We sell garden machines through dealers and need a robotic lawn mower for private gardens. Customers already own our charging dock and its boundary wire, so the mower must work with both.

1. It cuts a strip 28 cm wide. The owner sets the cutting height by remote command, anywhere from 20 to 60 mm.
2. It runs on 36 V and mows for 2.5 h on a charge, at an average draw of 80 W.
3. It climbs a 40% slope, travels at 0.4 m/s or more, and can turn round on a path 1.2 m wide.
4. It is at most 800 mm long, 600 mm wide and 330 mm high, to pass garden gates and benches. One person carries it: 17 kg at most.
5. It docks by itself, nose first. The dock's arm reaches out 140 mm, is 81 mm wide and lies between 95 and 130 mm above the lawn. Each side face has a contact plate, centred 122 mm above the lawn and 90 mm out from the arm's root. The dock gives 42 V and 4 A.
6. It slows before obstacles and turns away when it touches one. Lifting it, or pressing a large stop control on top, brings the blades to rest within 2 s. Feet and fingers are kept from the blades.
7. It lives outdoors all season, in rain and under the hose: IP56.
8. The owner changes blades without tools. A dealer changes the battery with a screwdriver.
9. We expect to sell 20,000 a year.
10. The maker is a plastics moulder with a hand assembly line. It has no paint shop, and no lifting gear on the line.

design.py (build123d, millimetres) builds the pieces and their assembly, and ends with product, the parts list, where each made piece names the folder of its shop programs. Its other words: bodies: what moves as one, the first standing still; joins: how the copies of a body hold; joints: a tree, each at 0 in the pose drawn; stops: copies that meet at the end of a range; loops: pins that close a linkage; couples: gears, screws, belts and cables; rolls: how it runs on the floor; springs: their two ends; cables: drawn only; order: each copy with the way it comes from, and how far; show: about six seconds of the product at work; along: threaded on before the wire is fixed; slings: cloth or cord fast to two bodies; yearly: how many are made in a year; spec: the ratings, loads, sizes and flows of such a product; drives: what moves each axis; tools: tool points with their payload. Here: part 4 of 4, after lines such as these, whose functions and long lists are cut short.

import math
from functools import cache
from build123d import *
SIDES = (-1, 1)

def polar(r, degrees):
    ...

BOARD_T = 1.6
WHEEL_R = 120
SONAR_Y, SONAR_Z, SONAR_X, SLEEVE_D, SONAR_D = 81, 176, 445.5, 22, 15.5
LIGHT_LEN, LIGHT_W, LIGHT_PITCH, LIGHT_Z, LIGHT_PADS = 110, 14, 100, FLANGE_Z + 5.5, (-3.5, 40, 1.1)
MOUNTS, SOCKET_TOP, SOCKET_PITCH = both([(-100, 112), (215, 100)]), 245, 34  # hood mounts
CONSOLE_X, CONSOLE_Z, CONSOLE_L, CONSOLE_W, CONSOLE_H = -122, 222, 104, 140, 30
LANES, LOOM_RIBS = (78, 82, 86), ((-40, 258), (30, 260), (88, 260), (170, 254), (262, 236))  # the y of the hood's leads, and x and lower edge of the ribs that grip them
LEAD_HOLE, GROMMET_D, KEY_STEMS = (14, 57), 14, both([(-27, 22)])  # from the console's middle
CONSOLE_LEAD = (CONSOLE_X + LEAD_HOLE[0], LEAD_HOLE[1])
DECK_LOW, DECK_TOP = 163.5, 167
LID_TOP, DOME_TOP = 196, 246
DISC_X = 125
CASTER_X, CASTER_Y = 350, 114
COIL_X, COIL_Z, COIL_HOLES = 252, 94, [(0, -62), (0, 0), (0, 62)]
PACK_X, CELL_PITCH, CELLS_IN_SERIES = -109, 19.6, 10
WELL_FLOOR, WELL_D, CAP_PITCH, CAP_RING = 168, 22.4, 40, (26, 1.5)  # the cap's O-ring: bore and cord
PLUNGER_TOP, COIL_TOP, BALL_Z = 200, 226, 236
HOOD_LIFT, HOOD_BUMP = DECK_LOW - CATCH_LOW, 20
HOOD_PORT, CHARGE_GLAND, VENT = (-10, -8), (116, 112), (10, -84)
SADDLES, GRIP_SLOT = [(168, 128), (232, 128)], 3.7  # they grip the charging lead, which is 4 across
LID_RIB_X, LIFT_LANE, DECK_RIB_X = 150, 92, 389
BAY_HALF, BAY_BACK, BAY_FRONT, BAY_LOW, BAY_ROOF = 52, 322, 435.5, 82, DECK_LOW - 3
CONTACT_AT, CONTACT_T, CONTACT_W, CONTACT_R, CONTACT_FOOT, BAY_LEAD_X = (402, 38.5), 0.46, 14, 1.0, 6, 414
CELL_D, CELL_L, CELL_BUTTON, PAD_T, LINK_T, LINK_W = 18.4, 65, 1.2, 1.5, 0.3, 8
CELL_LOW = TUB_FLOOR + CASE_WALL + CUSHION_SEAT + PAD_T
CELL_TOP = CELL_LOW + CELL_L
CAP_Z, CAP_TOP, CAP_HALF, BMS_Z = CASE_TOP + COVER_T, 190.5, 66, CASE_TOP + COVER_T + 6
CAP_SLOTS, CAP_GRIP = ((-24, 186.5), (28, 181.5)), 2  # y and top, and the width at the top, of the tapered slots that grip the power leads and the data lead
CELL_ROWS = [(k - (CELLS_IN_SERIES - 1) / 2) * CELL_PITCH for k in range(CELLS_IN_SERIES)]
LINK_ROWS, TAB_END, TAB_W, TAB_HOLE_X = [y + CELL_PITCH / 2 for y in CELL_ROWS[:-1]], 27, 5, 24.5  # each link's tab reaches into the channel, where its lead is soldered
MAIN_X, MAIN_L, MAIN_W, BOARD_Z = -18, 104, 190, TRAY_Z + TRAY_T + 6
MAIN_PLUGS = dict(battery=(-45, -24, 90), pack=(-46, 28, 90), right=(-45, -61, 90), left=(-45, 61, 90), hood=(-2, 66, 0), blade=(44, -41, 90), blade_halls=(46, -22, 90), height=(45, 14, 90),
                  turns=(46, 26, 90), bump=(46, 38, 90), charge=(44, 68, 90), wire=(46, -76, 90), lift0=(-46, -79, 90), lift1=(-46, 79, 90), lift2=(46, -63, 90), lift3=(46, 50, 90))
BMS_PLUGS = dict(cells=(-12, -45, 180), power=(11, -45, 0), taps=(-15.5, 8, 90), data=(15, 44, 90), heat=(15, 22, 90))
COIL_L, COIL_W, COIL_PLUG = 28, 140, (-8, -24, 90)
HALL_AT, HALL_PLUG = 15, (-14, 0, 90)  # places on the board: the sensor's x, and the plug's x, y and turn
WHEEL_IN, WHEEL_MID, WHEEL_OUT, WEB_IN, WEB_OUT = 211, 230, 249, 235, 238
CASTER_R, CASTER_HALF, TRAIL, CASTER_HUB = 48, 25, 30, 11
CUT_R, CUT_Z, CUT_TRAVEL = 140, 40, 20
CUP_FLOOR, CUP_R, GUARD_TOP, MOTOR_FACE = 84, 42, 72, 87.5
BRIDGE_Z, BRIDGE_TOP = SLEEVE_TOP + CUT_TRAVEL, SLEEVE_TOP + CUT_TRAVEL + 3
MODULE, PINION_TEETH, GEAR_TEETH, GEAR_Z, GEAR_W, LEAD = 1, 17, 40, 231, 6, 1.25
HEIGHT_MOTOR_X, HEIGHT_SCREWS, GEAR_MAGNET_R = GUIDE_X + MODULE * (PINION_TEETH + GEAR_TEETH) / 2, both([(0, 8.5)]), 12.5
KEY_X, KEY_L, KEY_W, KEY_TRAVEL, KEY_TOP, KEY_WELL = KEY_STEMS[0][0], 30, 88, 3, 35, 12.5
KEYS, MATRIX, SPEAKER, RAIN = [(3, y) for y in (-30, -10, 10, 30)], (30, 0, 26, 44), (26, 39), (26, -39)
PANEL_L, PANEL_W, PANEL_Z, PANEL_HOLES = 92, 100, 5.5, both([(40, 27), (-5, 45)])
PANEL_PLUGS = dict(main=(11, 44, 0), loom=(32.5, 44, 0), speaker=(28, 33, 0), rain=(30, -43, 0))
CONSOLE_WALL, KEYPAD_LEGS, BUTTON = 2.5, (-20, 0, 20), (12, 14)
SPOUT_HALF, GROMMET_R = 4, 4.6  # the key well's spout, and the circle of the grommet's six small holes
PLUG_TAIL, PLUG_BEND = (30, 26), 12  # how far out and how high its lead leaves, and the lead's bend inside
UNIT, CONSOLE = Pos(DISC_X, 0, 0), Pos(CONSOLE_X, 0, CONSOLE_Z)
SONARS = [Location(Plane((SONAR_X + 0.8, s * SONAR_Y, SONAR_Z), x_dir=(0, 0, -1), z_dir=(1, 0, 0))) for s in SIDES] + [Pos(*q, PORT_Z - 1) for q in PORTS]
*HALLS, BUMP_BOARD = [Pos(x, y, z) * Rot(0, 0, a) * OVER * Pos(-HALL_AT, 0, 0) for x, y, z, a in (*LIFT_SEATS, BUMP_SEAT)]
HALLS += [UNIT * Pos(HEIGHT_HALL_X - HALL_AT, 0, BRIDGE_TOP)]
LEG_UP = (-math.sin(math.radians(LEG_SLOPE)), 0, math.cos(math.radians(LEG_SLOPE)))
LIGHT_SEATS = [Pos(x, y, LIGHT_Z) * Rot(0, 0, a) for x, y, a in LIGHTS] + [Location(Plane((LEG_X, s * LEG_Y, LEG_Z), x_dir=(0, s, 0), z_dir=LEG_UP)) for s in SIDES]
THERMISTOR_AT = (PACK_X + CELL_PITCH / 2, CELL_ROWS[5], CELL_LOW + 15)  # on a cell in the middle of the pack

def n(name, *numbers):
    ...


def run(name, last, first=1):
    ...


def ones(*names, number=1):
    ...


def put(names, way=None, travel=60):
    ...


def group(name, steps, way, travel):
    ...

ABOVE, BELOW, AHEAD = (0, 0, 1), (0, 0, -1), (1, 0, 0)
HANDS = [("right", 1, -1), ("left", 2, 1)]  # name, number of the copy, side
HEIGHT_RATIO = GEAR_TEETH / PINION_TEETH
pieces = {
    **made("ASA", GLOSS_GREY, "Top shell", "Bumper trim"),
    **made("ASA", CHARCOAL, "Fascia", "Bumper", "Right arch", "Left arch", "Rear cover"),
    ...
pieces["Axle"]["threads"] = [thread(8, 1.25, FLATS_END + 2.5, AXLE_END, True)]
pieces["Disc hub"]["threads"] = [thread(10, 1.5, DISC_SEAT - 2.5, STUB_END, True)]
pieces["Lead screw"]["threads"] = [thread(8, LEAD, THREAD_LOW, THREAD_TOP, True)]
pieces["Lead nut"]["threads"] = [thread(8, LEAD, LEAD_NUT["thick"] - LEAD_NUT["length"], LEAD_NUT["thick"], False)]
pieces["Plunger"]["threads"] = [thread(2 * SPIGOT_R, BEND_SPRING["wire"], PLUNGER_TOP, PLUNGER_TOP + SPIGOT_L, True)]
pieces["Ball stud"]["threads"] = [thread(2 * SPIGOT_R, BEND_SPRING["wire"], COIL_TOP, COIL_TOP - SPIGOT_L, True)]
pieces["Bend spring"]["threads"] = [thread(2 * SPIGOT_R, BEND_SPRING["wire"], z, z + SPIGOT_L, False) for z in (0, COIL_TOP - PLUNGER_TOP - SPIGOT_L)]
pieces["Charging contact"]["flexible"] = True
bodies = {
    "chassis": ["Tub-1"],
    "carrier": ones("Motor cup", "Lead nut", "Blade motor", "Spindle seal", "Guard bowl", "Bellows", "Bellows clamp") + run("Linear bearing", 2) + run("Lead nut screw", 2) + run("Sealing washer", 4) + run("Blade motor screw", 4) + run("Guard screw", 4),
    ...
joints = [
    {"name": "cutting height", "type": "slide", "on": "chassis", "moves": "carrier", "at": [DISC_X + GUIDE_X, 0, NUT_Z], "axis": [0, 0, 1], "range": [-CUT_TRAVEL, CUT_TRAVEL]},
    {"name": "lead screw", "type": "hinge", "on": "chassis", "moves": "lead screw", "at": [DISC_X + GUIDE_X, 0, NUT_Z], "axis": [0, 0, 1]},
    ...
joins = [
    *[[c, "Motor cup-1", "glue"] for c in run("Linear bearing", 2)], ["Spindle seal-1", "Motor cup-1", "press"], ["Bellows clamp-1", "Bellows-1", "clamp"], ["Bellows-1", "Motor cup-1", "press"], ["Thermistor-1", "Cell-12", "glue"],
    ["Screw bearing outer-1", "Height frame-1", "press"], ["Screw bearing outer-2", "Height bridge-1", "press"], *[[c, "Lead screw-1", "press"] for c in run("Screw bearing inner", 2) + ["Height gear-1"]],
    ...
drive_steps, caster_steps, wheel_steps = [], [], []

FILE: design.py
for hand, k, s in HANDS:
    out, inward, pair, four = (0, s, 0), (0, -s, 0), (2 * k - 1, 2 * k), range(4 * k - 3, 4 * k + 1)
    top, low, near, far = four
    bodies[f"{hand} wheel"] = ones("Axle", "Wheel motor shaft", "Circlip", "Wheel hub", "Wheel", "Tread", "Wheel washer", "Wheel nut", "Wheel cover", "Wheel ring", number=k) + n("Axle bearing inner", *pair)
    bodies[f"{hand} caster"] = n("Caster stem", k) + n("Caster washer", *four) + n("Caster pin", *four)
    bodies[f"{hand} caster wheel"] = ones("Caster hub shell", "Caster dome shell", number=k) + n("Caster bush", near, far) + run("Caster shell screw", 3 * k, 3 * k - 2)
    joints += [
        {"name": f"{hand} wheel", "type": "hinge", "on": "chassis", "moves": f"{hand} wheel", "at": [0, s * WHEEL_MID, WHEEL_R], "axis": [0, 1, 0]},
        {"name": f"{hand} caster", "type": "hinge", "on": "chassis", "moves": f"{hand} caster", "at": [CASTER_X, s * CASTER_Y, DECK_LOW], "axis": [0, 0, 1]},
        {"name": f"{hand} caster wheel", "type": "hinge", "on": f"{hand} caster", "moves": f"{hand} caster wheel", "at": [CASTER_X - TRAIL, s * CASTER_Y, CASTER_R], "axis": [0, 1, 0]},
    ]
    joins += [
        *[[c, f"Axle housing-{k}", "press"] for c in n("Axle bearing outer", *pair) + n("Axle seal", k)], *[[c, f"Axle-{k}", "press"] for c in n("Axle bearing inner", *pair)],
        [f"Tread-{k}", f"Wheel-{k}", "overmould"], [f"Wheel ring-{k}", f"Wheel-{k}", "snap"], *[[c, f"Caster stem-{k}", "press"] for c in n("Caster pin", *four)],
        *[[c, f"Caster housing-{k}", "press"] for c in n("Caster bush", top, low)], *[[c, f"Caster hub shell-{k}", "press"] for c in n("Caster bush", near, far)],
    ]
    # the first bearing is pressed onto the bare axle, and into the housing by its outer ring; the second by both rings at once, with the axle's head on the anvil
    drive_steps += group(f"{hand} drive", [
        put(n("Axle housing", k)), *group(f"{hand} axle", [put(n("Axle", k)), put(ones("Axle bearing outer", "Axle bearing inner", number=pair[0]), out, 100)], inward, 110),
        put(ones("Axle bearing outer", "Axle bearing inner", number=pair[1]), out, 70), put(n("Circlip", k), out), put(n("Axle seal", k), out), put(ones("Wheel gearmotor", "Wheel motor shaft", number=k), inward, 30),
        put(n("Gearmotor screw", *four), inward, 140), put(n("Housing O-ring", k), inward, 140)], out, 150) + [put(n("Housing screw", *four), out)]
    caster_steps += group(f"{hand} swivel", [put(n("Caster housing", k)), put(n("Caster bush", top), ABOVE, 20), put(n("Caster bush", low), BELOW, 20)], BELOW, 110) + [put(run("Caster screw", 3 * k, 3 * k - 2), BELOW, 110)]
    caster_steps += group(f"{hand} caster", [
        put(n("Caster stem", k)), put(n("Caster pin", low), (0, 1, 0), 25), put(n("Caster pin", near), AHEAD, 25), put(n("Caster washer", low), ABOVE), put(n("Caster washer", near), (0, 1, 0)),
        *group(f"{hand} caster hub", [put(n("Caster hub shell", k)), put(n("Caster bush", near), (0, -1, 0), 25), put(n("Caster bush", far), (0, 1, 0), 20)], (0, 1, 0), 60),
        put(n("Caster washer", far), (0, 1, 0), 20), put(n("Caster pin", far), AHEAD), put(n("Caster dome shell", k), (0, 1, 0), 30), put(run("Caster shell screw", 3 * k, 3 * k - 2), (0, 1, 0), 40)], BELOW, 120)
    caster_steps += [put(n("Caster washer", top), ABOVE, 20), put(n("Caster pin", top), out)]
    wheel_steps += [put(n("Wheel hub", k), out), *group(f"{hand} wheel", [put(n("Wheel", k)), put(n("Tread", k), out)], out, 60),
                    *[put(n(name, k), out, 30) for name in ("Wheel washer", "Wheel nut", "Wheel cover", "Wheel ring")]]

cutting_unit = [
    put(["Height frame-1"]), put(run("Guide rod", 2), ABOVE, 30), put(run("Rod screw", 2), BELOW, 20), put(ones("Screw bearing outer", "Screw bearing inner"), ABOVE, 120),
    *group("motor cup", [
        put(["Motor cup-1"]), put(ones("Blade motor", "Blade motor shaft"), ABOVE, 150), put(run("Sealing washer", 4), BELOW, 40), put(run("Blade motor screw", 4), BELOW, 40), put(["Spindle seal-1"], BELOW, 30), put(["Disc hub-1"], BELOW, 30),
        put(["Hub pin-1"], (0, 1, 0)), put(run("Linear bearing", 2), ABOVE), put(["Lead nut-1"], ABOVE), put(run("Lead nut screw", 2), ABOVE)], ABOVE, 200),
    put(["Lead screw-1"], ABOVE, 120),
    *group("height bridge", [
        put(["Height bridge-1"]), put(ones("Screw bearing outer", "Screw bearing inner", number=2), BELOW, 20), put(ones("Height motor", "Height motor shaft"), BELOW, 30),
        put(run("Height motor screw", 2), ABOVE, 20), put(["Hall board-5"], ABOVE, 20), put(["Hall screw-5"], ABOVE, 20)], ABOVE, 80),
    put(n("Rod screw", 3, 4) + ["Height pinion-1"], ABOVE, 20), *group("height gear", [put(["Height gear-1"]), put(["Small magnet-3"], BELOW, 10)], ABOVE, 20), put(["Gear clip-1"], ABOVE, 20),
]
cells = [
    put(["Cell holder-1"]), put(run("Cell", 20), ABOVE, 30), put(["Cell holder-2"], ABOVE, 30),
    put(n("Cell link", 1, 3, 5, 7, 9), BELOW, 10), put(n("Cell link", 2, 4, 6, 8) + run("End link", 2), ABOVE, 10), put(["Thermistor-1"], AHEAD, 10),
]
battery = [
    put(["Battery case-1"]), put(["Battery cushion-1"], ABOVE, 90), *group("cells", cells, ABOVE, 90), put(["Battery cushion-2"], ABOVE, 20), put(["Battery cover-1"], ABOVE, 20),
    put(["Protection board-1"], ABOVE, 20), put(n("Board screw", 7, 8), ABOVE, 20), put(["Battery cap-1"], ABOVE, 40), put(run("Pack screw", 4), ABOVE, 40),
]
lid = [
    put(["Lid-1"]), put(ones("Cable gland", "Vent", "Panel socket"), ABOVE), put(run("Gland nut", 2) + ["Panel nut-1"], BELOW), put(run("Hall board", 4) + ["Bump board-1"], BELOW, 90), put(n("Hall screw", 1, 2, 3, 4, 6), BELOW, 90),
    *[step for k in range(1, 5) for step in group(f"plunger {k}", [put(n("Plunger", k)), put(n("Lift magnet", k), BELOW, 10)], ABOVE, 90)],
    *[put(run(name, count), ABOVE, 90) for name, count in (("Lift spring", 4), ("Cap O-ring", 4), ("Mount cap", 4), ("Cap screw", 8), ("Bend spring", 4), ("Ball stud", 4), ("Mount boot", 4))],
]
console = [
    put(["Console-1"]), put(run("Key spring", 2), ABOVE, 30), *group("stop key", [put(["Stop key-1"]), put(run("Small magnet", 2), BELOW, 15)], ABOVE, 30), put(run("Key washer", 2), BELOW, 30), put(run("Key screw", 2), BELOW, 40),
    put(ones("Matrix window", "Speaker", "Keypad"), BELOW, 40), put(["Rain sensor-1"], ABOVE, 20), put(["Console board-1"], BELOW, 20), put(run("Console board screw", 4), BELOW, 20),
]


def lamp(k, way):
    return group(f"light {k}", [put(n("Light board", k)), put(n("Light cover", k), way, 10)], way, 20)


hood = [
    put(["Top shell-1"]), put(["Lead grommet-1"], ABOVE, 80), put(["Console gasket-1"], ABOVE, 80), *group("console", console, ABOVE, 80), put(run("Console screw", 4) + run("Hood socket", 4) + ["Bump magnet-1"], BELOW, 150), put(run("Socket screw", 8), BELOW, 150),
    *[step for k in (3, 4) for step in group(f"sensor {k}", [put(n("Sensor sleeve", k)), put(n("Ultrasonic sensor", k), ABOVE, 20)], BELOW, 120)],
    put(["Light strip-1"], BELOW, 100),
    *group("front", [
        put(["Fascia-1"]), *[step for k in (1, 2) for step in group(f"sensor {k}", [put(n("Sensor sleeve", k)), put(n("Ultrasonic sensor", k), AHEAD, 20)], AHEAD, 40)],
        *[step for k in (1, 2, 3) for step in lamp(k, ABOVE)], *lamp(5, LEG_UP), *lamp(6, LEG_UP), put(run("Light screw", 6), ABOVE, 20),
        put(["Bumper-1"], AHEAD, 340), put(run("Bumper screw", 4), ABOVE), put(run("Skirt screw", 2), BELOW, 80), put(["Bumper trim-1"], ABOVE, 90)], BELOW, 100),
    *group("tail", [put(["Rear cover-1"]), *lamp(4, ABOVE), put(n("Light screw", 7, 8), ABOVE, 20), put(["Rear light-1"], ABOVE, 30)], BELOW, 100),
    put(run("Hood screw", 8), BELOW, 160), put(ones("Right arch", "Left arch"), BELOW, 220), put(run("Arch screw", 6), BELOW, 190), put(ones("Right side guard", "Left side guard"), BELOW, 70), put(run("Side guard screw", 4), BELOW, 80),
    put(run("Catch buffer", 4), BELOW, 130),
]
order = [
    put(["Tub-1"]), put(["Wire sensor board-1"], ABOVE, 100), put(run("Board screw", 11, 9), ABOVE, 100), put(["Bellows-1"], ABOVE, 120), *group("cutting unit", cutting_unit, ABOVE, 150), put(run("Frame screw", 7), ABOVE, 120),
    put(["Bellows clamp-1"], BELOW, 60), *drive_steps,
    *group("dock bay", [put(["Dock bay-1"]), put(run("Charging contact", 2), BELOW, 90), put(run("Contact screw", 2), BELOW, 90)], BELOW, 110), put(run("Bay screw", 4), BELOW, 110), *caster_steps,
    put(["Board tray-1"], ABOVE), put(run("Cover screw", 4), ABOVE), put(["Main board-1"], ABOVE), put(run("Board screw", 6), ABOVE), *group("battery", battery, ABOVE, 110), put(n("Cover screw", 5, 6), ABOVE),
    put(["Lid seal-1"], ABOVE, 80), *group("lid", lid, ABOVE, 90), put(run("Lid screw", 14), ABOVE, 90),
    put(["Guard bowl-1"], BELOW, 80), put(run("Guard screw", 4), BELOW, 90),
    *group("cutting disc", [put(["Cutting disc-1"]), put(run("Blade pin", 3), ABOVE, 30), put(run("Blade", 3), ABOVE, 30), put(["Blade retainer-1"], ABOVE, 30)], BELOW, 70),
    *group("hand nut", [put(["Hand nut-1"]), put(["Hand nut core-1"], BELOW, 20)], BELOW, 60), *wheel_steps,
    put(["Hood plug-1"], ABOVE, 20), *group("hood", hood, ABOVE, 220),  # the plug hangs on the hood's lead, and is screwed in while the hood is held over the chassis
    put(run("Catch washer", 4), BELOW, 170), put(run("Catch screw", 4), BELOW, 170),
]

# Rails: battery 36 V (30 to 42), 15 A fuse in the pack and 10 A on the main board; dock 42 V, 4 A, through a diode; 12 V, 3 A, from the main board's step-down converter, to the hood through a 1.1 A resettable fuse;
#   3.3 V, 2 A, from a second converter there; the console's 3.3 V, 0.5 A at full voice, from a 2 A converter on its board.
# The pack's own controller lives on the cells, wakes the monitor and closes the minus lead; it talks to the main board through two optocouplers.
# Wheel motors, 1 A and 2.5 A peak: a DRV8432 each, with sine drive on all three phases and a shunt; the Hall sensors run in the motor's lead.
# Blade motor, 4 A, 8 A peak and 26 A at the start of braking: six MOSFETs with three gate drivers and shunts, three cores of 1 mm2, and a lead of its own for the Hall sensors.
# Height motor, 0.25 A, limited to 0.5: DRV8871 on 12 V; its gear's magnet is counted by a Hall board. All braking is electrical.
# Lift (four), bump and wire sensors: a lead each to the main board. Lights, ultrasonic sensors, rain sensor and speaker: the console board, which the hood lead feeds.
# Stop circuit: linear Hall sensors read the stop key's two magnets (1.15 V at rest, 0.2 pressed) and the four lift magnets (2.3 V seated, 1.8 lifted). Each must lie inside its window, so that any broken
#   core trips too. A latch on the main board then shorts all windings, which brakes wheels and disc, until the controller arms it again.
# The lid's leads hang in loops
PH, XH, VH = 5.7, 7, 11  # heights of the plugs


def socket(frame, place, high, along=0.0):
    return tuple((frame * Pos(*place[:2], BOARD_T + high) * Rot(0, 0, place[2] if place[2:] else 0) * Pos(along, 0, 0)).position)


def lead(d, colour, *way):
    """A lead through points; a body's name holds for the points after it."""
    body, stops = "chassis", []
    for item in way:
        body, stops = (item, stops) if isinstance(item, str) else (body, [*stops, (body, Vector(item))])
    points = [p for _, p in stops]
    spans = [(b - a).normalized() for a, b in zip(points, points[1:])]
    ways = [spans[0], *[(a + b).normalized() for a, b in zip(spans, spans[1:])], spans[-1]]
    return {"d": d, "finish": f"{colour} rubber", "through": [[b, [round(v, 2) for v in p], [round(v, 3) for v in w]] for (b, p), w in zip(stops, ways)]}


def harness(colours, *way, d=1):
    """Single cores side by side along one way."""
    return [lead(d, colour, *[p if isinstance(p, str) else Vector(p) + Vector(0.75, 0.75) * (d * (k - (len(colours) - 1) / 2)) for p in way]) for k, colour in enumerate(colours)]


def main(name, high, along=0.0):
    return socket(Pos(MAIN_X, 0, BOARD_Z), MAIN_PLUGS[name], high, along)


def pack(name, high, along=0.0):
    return socket(Pos(PACK_X, 0, BMS_Z), BMS_PLUGS[name], high, along)


def panel(name, high, along=0.0):
    return socket(CONSOLE * Pos(0, 0, PANEL_Z), PANEL_PLUGS[name], high, along)


def light(k, end, pole=0):
    """From outside a light board's cover, through the notch, to the pad that a core is soldered on."""
    return [socket(LIGHT_SEATS[k], (x, end * LIGHT_PADS[1] + pole / 2), 0.8) for x in (-16, -9, LIGHT_PADS[0] + pole * LIGHT_PADS[2])]


def hall(at):
    return socket(at, HALL_PLUG, PH)


def loom(pin, hole):
    """From the console board's plug down through a hole of the grommet."""
    x, y = (a + b for a, b in zip(CONSOLE_LEAD, polar(GROMMET_R, 60 * hole)))
    start = panel("loom", PH, pin)
    return "hood", start, (start[0] - 2, 46, 240), (-99 + pin / 4, 52, 241), (x + 1.5, y - 0.5, 236), (x, y, 229), (x, y, 224), (x, y, 216)


def lane(side, k):
    """On from there and forward under the roof, through the slots of the ribs."""
    y = side * LANES[k]
    under = [(-101, 68, 208), (-72, y, 210)] if side > 0 else [(-98, 44, 211), (-72, -44, 213)]
    return *under, (-54, y, 228), (-51, y, 254), *[(x + d, y, z + 3.8) for x, z in LOOM_RIBS for d in (-4, 0, 4)]


def sonar(k):
    return tuple((SONARS[k] * Pos(0, 0, -14)).position)


TAB_X, POLES = PACK_X + TAB_HOLE_X, ((-1, "red"), (1, "black"))
PLUG_WAY = [(0, 3), (0, 9), *[(PLUG_BEND + polar(PLUG_BEND, a)[0], PLUG_TAIL[1] - PLUG_BEND + polar(PLUG_BEND, a)[1]) for a in (180, 150, 120, 90)], (18, PLUG_TAIL[1]), PLUG_TAIL]
THREE, FOUR = ("red", "white", "black"), ("red", "white", "blue", "black")
cables = [
    # battery: both ends, the nine taps and the thermistor run along the channel and through the cover's window to the protection board; two power leads and a data lead go on to the main board
    lead(2.5, "black", (TAB_X, CELL_ROWS[0], CELL_TOP + LINK_T), (TAB_X, -76, 157), (TAB_X, -36, 156.8), (TAB_X, -29, 157), (TAB_X, -24, 163), (TAB_X, -24, 176), (-96, -32, 185), (-114, -42, 186), pack("cells", VH, 4)),
    lead(2.5, "red", (TAB_X, CELL_ROWS[-1], CELL_TOP + LINK_T), (TAB_X, 76, 157), (TAB_X, 36, 156.8), (TAB_X, 29, 157), (TAB_X, 24, 163), (TAB_X, 23, 176), (-96, 10, 185), (-114, -32, 186), pack("cells", VH, -4)),
    *[lead(1, "white", (TAB_X, y, z), (TAB_X + 1, y - math.copysign(2, y), z + (1.5 if k % 2 else 6)), *[(TAB_X + 2, y - math.copysign(d, y), h) for d, h in ((6, 149), (10, 154.5), (15, 156.3)) if not k % 2 and d < abs(y)],
           (TAB_X + 2, 4 * k - 16, 157), (TAB_X, 2 * k - 8, 164), (TAB_X - 1, 2 * k - 4, 176),
           (PACK_X, 2 * k, 180), (PACK_X - 13, 2 * k, 180), pack("taps", PH, 2 * k - 8))
      for k, y in enumerate(CELL_ROWS[1:]) for z in [CELL_TOP + LINK_T if k % 2 else CELL_LOW]],
    *harness(("white", "white"), Vector(THERMISTOR_AT) + (CELL_D / 2 + 0.6, 0, 25), (TAB_X - 1, 14, 140), (TAB_X - 1, 18, 156), (TAB_X - 1, 18, 172), (-89, 20, 180), pack("heat", PH)),
    *[lead(2.5, colour, pack("power", VH, 2 * s), (-95 + 2 * s, -38 - s, 186), *[(x, CAP_SLOTS[0][0], CAP_SLOTS[0][1] - 2.6 - 1.3 * s) for x in (-84, -79, -74)], (-67, -24 + s, 185), main("battery", VH, 2 * s)) for s, colour in POLES],
    lead(2.5, "grey", pack("data", PH), (-92, 39, 182), *[(x, CAP_SLOTS[1][0], CAP_SLOTS[1][1] - 1.3) for x in (-84, -79, -74)], (-67, 28, 179), main("pack", PH)),
    # motors
    *[lead(4, "black", (s * 13, s * 31, 107), (s * 14, s * 20, 108), (s * 14 - 8, s * 15, 124), (-34, s * 42, 134), (-56, s * 76, 132), (-62, s * 101, 146), (-62, s * 102, 168), (-60, s * 92, 186), (-61, s * 70, 186), main(hand, XH)) for hand, _, s in HANDS],
    *harness(("yellow", "green", "blue"), main("blade", VH), (36, -41, 187), (52, -36, 184), (68, -30, 188), (74, -26, 206), (90, -26, 222), "carrier", (114, -18, 208), (DISC_X, 0, 190), (DISC_X, 0, MOTOR_FACE + 76), d=2.2),
    lead(3, "grey", main("blade_halls", PH), (36, -22, 182), (54, -24, 182), (68, -20, 188), (75, -17, 205), (90, -16, 217), "carrier", (108, -10, 205), (DISC_X - 10, 0, 188), (DISC_X - 10, 0, MOTOR_FACE + 76)),
    *[lead(1.5, colour, (DISC_X + HEIGHT_MOTOR_X + 4 * s, 0, BRIDGE_Z - 52), (DISC_X + HEIGHT_MOTOR_X + 4 * s, 6, 162), (238 + s, 40 + s, 160), (212, 56 + s, 170), (120, 57 + s, 176), (44, 22 + s, 183), main("height", XH, 1.25 * s)) for s, colour in POLES],
    # sensors in the chassis
    *harness(THREE, hall(HALLS[4]), (172, 8, 240), (168, 30, 237), (150, 53, 214), (100, 53, 187), (42, 30, 181), main("turns", PH)),
    *harness(FOUR, hall(BUMP_BOARD), (90, 6, 220), (76, 24, 212), (70, 42, 190), (62, 66, 152), (60, 84, 108), (48, 74, 108), (47, 56, 150), (43, 42, 180), main("bump", PH)),
    *[core for _, k, s in HANDS for core in harness(THREE, hall(HALLS[k - 1]), (-79, s * 133, 140), (-72, s * 136, 102), (-58, s * 134, 100), (-62, s * 122, 150), (-69, s * 106, 178), (-67, s * 86, 182), main(f"lift{k - 1}", PH))],
    *[core for _, k, s in HANDS for core in harness(THREE, hall(HALLS[k + 1]), (211, s * 73, 147), (188, s * 88, 146), (170, s * LIFT_LANE, 176), *[(LID_RIB_X + d, s * LIFT_LANE, 188) for d in (8, 0, -8)],
                                                    (124, s * 94, 160), (102, s * 96, 108), (74, s * 98, 104), (56, s * 86, 150), (42, s * 60, 182), main(f"lift{k + 1}", PH))],
    *harness(FOUR, socket(Pos(COIL_X, 0, COIL_Z), COIL_PLUG, PH), (243, -28, 116), (232, -80, 130), (150, -118, 150), (70, -112, 168), (42, -80, 182), main("wire", PH)),
    # charging: out through its gland, over the lid and down to the two contacts
    lead(4, "black", main("charge", VH), (38, 74, 188), (54, 96, 172), (64, 122, 122), (90, 134, 104), (114, 124, 128), *[(*CHARGE_GLAND, z) for z in (166, 181, 187, 218, 224)], (130, 118, 236), (146, 127, 214),
         *[(x + d, y, LID_TOP + 3.6) for x, y in SADDLES for d in (-7, 0, 7)], (270, 110, 204), (304, 48, 196), (360, 4, 184), *[(DECK_RIB_X + d, 0, 174.6) for d in (-8, 0, 8)], (410, 0, 170), (BAY_LEAD_X, 0, BAY_ROOF - 2)),
    *[lead(2, colour, (BAY_LEAD_X, 0, BAY_ROOF - 2), (BAY_LEAD_X - 4, s * 8, 151), (CONTACT_AT[0], s * 24, 154), (CONTACT_AT[0], s * (CONTACT_AT[1] - 4.5), BAY_ROOF - CONTACT_T - 1)) for s, colour in POLES],
    # the hood's lead: from the main board to the panel socket, and from its plug in a loop that lets the hood float and be tipped up
    *harness((*FOUR, "green", "yellow"), main("hood", XH), (-18, 62, 183), (4, 52, 186), (14, 16, 186), (12, -30, 186), (-8, -56, 185), (-32, -40, 181), (-24, -14, 176), (*HOOD_PORT, 180), (*HOOD_PORT, LID_TOP - 10)),
    lead(4, "black", *[Vector(*HOOD_PORT, LID_TOP) + (0, -y, z) for y, z in PLUG_WAY], (-10, -52, 221), (-22, -78, 216), (-48, -80, 208), (-62, -54, 206), "hood", (-76, -16, 205), (-94, 28, 205), (-105, 51, 207),
         *[(*CONSOLE_LEAD, z) for z in (217, 224, 232)], (-110, 52, 245), panel("main", XH)),
    *[lead(2, "grey", *loom(pin, hole), *lane(s, k), *way)
      for pin, hole, s, k, way in (
          (3, 0, -1, 0, [(320, -76, 222), (385, -72, 196), (404, -79, 180), (418, -SONAR_Y, SONAR_Z), sonar(0)]), (5, 1, 1, 0, [(320, 76, 222), (385, 72, 196), (404, 79, 180), (418, SONAR_Y, SONAR_Z), sonar(1)]),
          (7, 5, -1, 1, [(282, -100, 226), (292, -138, 206), (300, -153, 205), sonar(2)]), (9, 2, 1, 1, [(282, 100, 226), (292, 138, 206), (300, 153, 205), sonar(3)]))],
    # lights: one two-core lead to the rear board, and one along the chain of the front boards, from the left leg to the right, whose last pads stay empty under the cover
    lead(2, "black", *loom(-5, 4), (-122, 50, 208), (-150, 41, 204), light(3, -1)[0]),
    lead(2, "black", *loom(-7, 3), *lane(1, 2), (278, 100, 236), (274, 150, 218), (256, 182, 180), (244, 186, 142), light(5, 1)[0]),
    *[lead(0.9, colour, "hood", *light(k, end, s)) for s, colour in POLES for k, end in ((3, -1), (5, 1))],
    *[lead(0.9, colour, "hood", *light(a, -1, s)[::-1], *[(x, y, z + s / 2) for x, y, z in between], *light(b, 1, s)) for s, colour in POLES
      for a, b, between in ((5, 1, [(298, 186, 199), (312, 172, 200)]), (1, 0, [(384, 96, 200), (402, 48, 200)]), (0, 2, [(402, -48, 200), (384, -96, 200)]), (2, 4, [(312, -172, 200), (298, -186, 199)]))],
    *[lead(0.8, colour, "hood", (CONSOLE_X + x + 2 * s, y, CONSOLE_Z + z), (CONSOLE_X + x + 1.5 * s + 1, y - 2, CONSOLE_Z + 17), panel(name, PH, s))
      for s, colour in POLES for name, (x, y), z in (("speaker", SPEAKER, CONSOLE_H - CONSOLE_WALL - 7), ("rain", RAIN, CONSOLE_H - 8))],
]

product = {
    "name": "Robotic lawn mower, 28 cm cut",
    "yearly": 20000,
    "pieces": pieces,
    "bodies": bodies,
    "joins": joins,
    "joints": joints,
    "stops": [
        {"joint": "cutting height", "at": -CUT_TRAVEL, "between": ["Motor cup-1", "Height frame-1"]}, {"joint": "cutting height", "at": CUT_TRAVEL, "between": ["Motor cup-1", "Height bridge-1"]},
        {"joint": "hood lift", "at": 0, "between": ["Plunger-1", "Lid-1"]}, {"joint": "hood lift", "at": HOOD_LIFT, "between": ["Catch washer-1", "Tub-1"]},
        *[{"joint": "hood bump 1", "at": s * HOOD_BUMP, "between": ["Catch buffer-3", "Tub-1"]} for s in SIDES],
        {"joint": "stop key", "at": 0, "between": ["Key washer-1", "Console-1"]}, {"joint": "stop key", "at": KEY_TRAVEL, "between": ["Stop key-1", "Console-1"]},
    ],
    "loops": [{"between": ["hood", f"hood post {k}"], "at": [*q, BALL_Z], "axis": [0, 1, 0], "type": "ball"} for k, q in enumerate(MOUNTS[1:], 2)],
    "couples": [
        {"follows": "lead screw", "drive": "cutting height", "ratio": -360 / LEAD, "between": ["Lead screw-1", "Lead nut-1"]},
        {"follows": "height motor", "drive": "lead screw", "ratio": -HEIGHT_RATIO, "between": ["Height pinion-1", "Height gear-1"]},
    ],
    "drives": [
        *[{"joint": f"{hand} wheel", "by": ones("Wheel gearmotor", "Wheel motor shaft", number=k), "rated": 4.5, "peak": 8, "speed": 240} for hand, k, _ in HANDS],
        {"joint": "disc", "by": ones("Blade motor", "Blade motor shaft"), "rated": 0.5, "peak": 1.1, "speed": 14400},
        {"joint": "cutting height", "by": ones("Height motor", "Height motor shaft"), "rated": 100, "peak": 200, "speed": 2},
    ],
    "tools": [{"on": "Cutting disc-1", "at": [DISC_X, 0, CUT_Z], "payload_kg": 0}],
    "rolls": {"along": [1, 0, 0], "wheels": [pair for hand, k, _ in HANDS for pair in ([f"{hand} wheel", f"Tread-{k}"], [f"{hand} caster wheel", f"Caster hub shell-{k}", f"Caster dome shell-{k}"])]},
    "springs": [
        *[{"copy": f"Lift spring-{k}", "from": ["plungers", [*q, WELL_FLOOR + 3]], "to": ["chassis", [*q, LID_TOP]]} for k, q in enumerate(MOUNTS, 1)],
        *[{"copy": f"Bend spring-{k}", "from": ["plungers", [*q, PLUNGER_TOP]], "to": [f"hood post {k}", [*q, COIL_TOP]]} for k, q in enumerate(MOUNTS, 1)],
        *[{"copy": f"Key spring-{k}", "from": ["hood", [CONSOLE_X + x, y, CONSOLE_Z + KEY_WELL]], "to": ["stop key", [CONSOLE_X + x, y, CONSOLE_Z + KEY_TOP - 2]]} for k, (x, y) in enumerate(KEY_STEMS, 1)],
    ],
    "slings": [["Bellows-1", "chassis", "carrier"], *[[f"Mount boot-{k}", "chassis", f"hood post {k}"] for k in (1, 2, 3, 4)]],
    "cables": cables,
    "order": order,
    "show": [
        {"move": {"cutting height": -18, "disc": 720}, "seconds": 1.2},
        {"move": {"roll": 400, "disc": 3600}, "seconds": 2, "steady": True},
        {"move": {"hood bump 1": -HOOD_BUMP}, "seconds": 0.3},
        {"move": {"hood bump 1": 0, "roll": 150, "disc": 5040, "right caster": 180, "left caster": 180}, "seconds": 1.5},
        {"move": {"cutting height": 18, "stop key": KEY_TRAVEL}, "seconds": 1},
    ],
    "spec": {"size": [705, 525, 291], "grams": 15200, "volts": 36, "watts": 80, "ip": 56, "run_hours": 2.5},
}
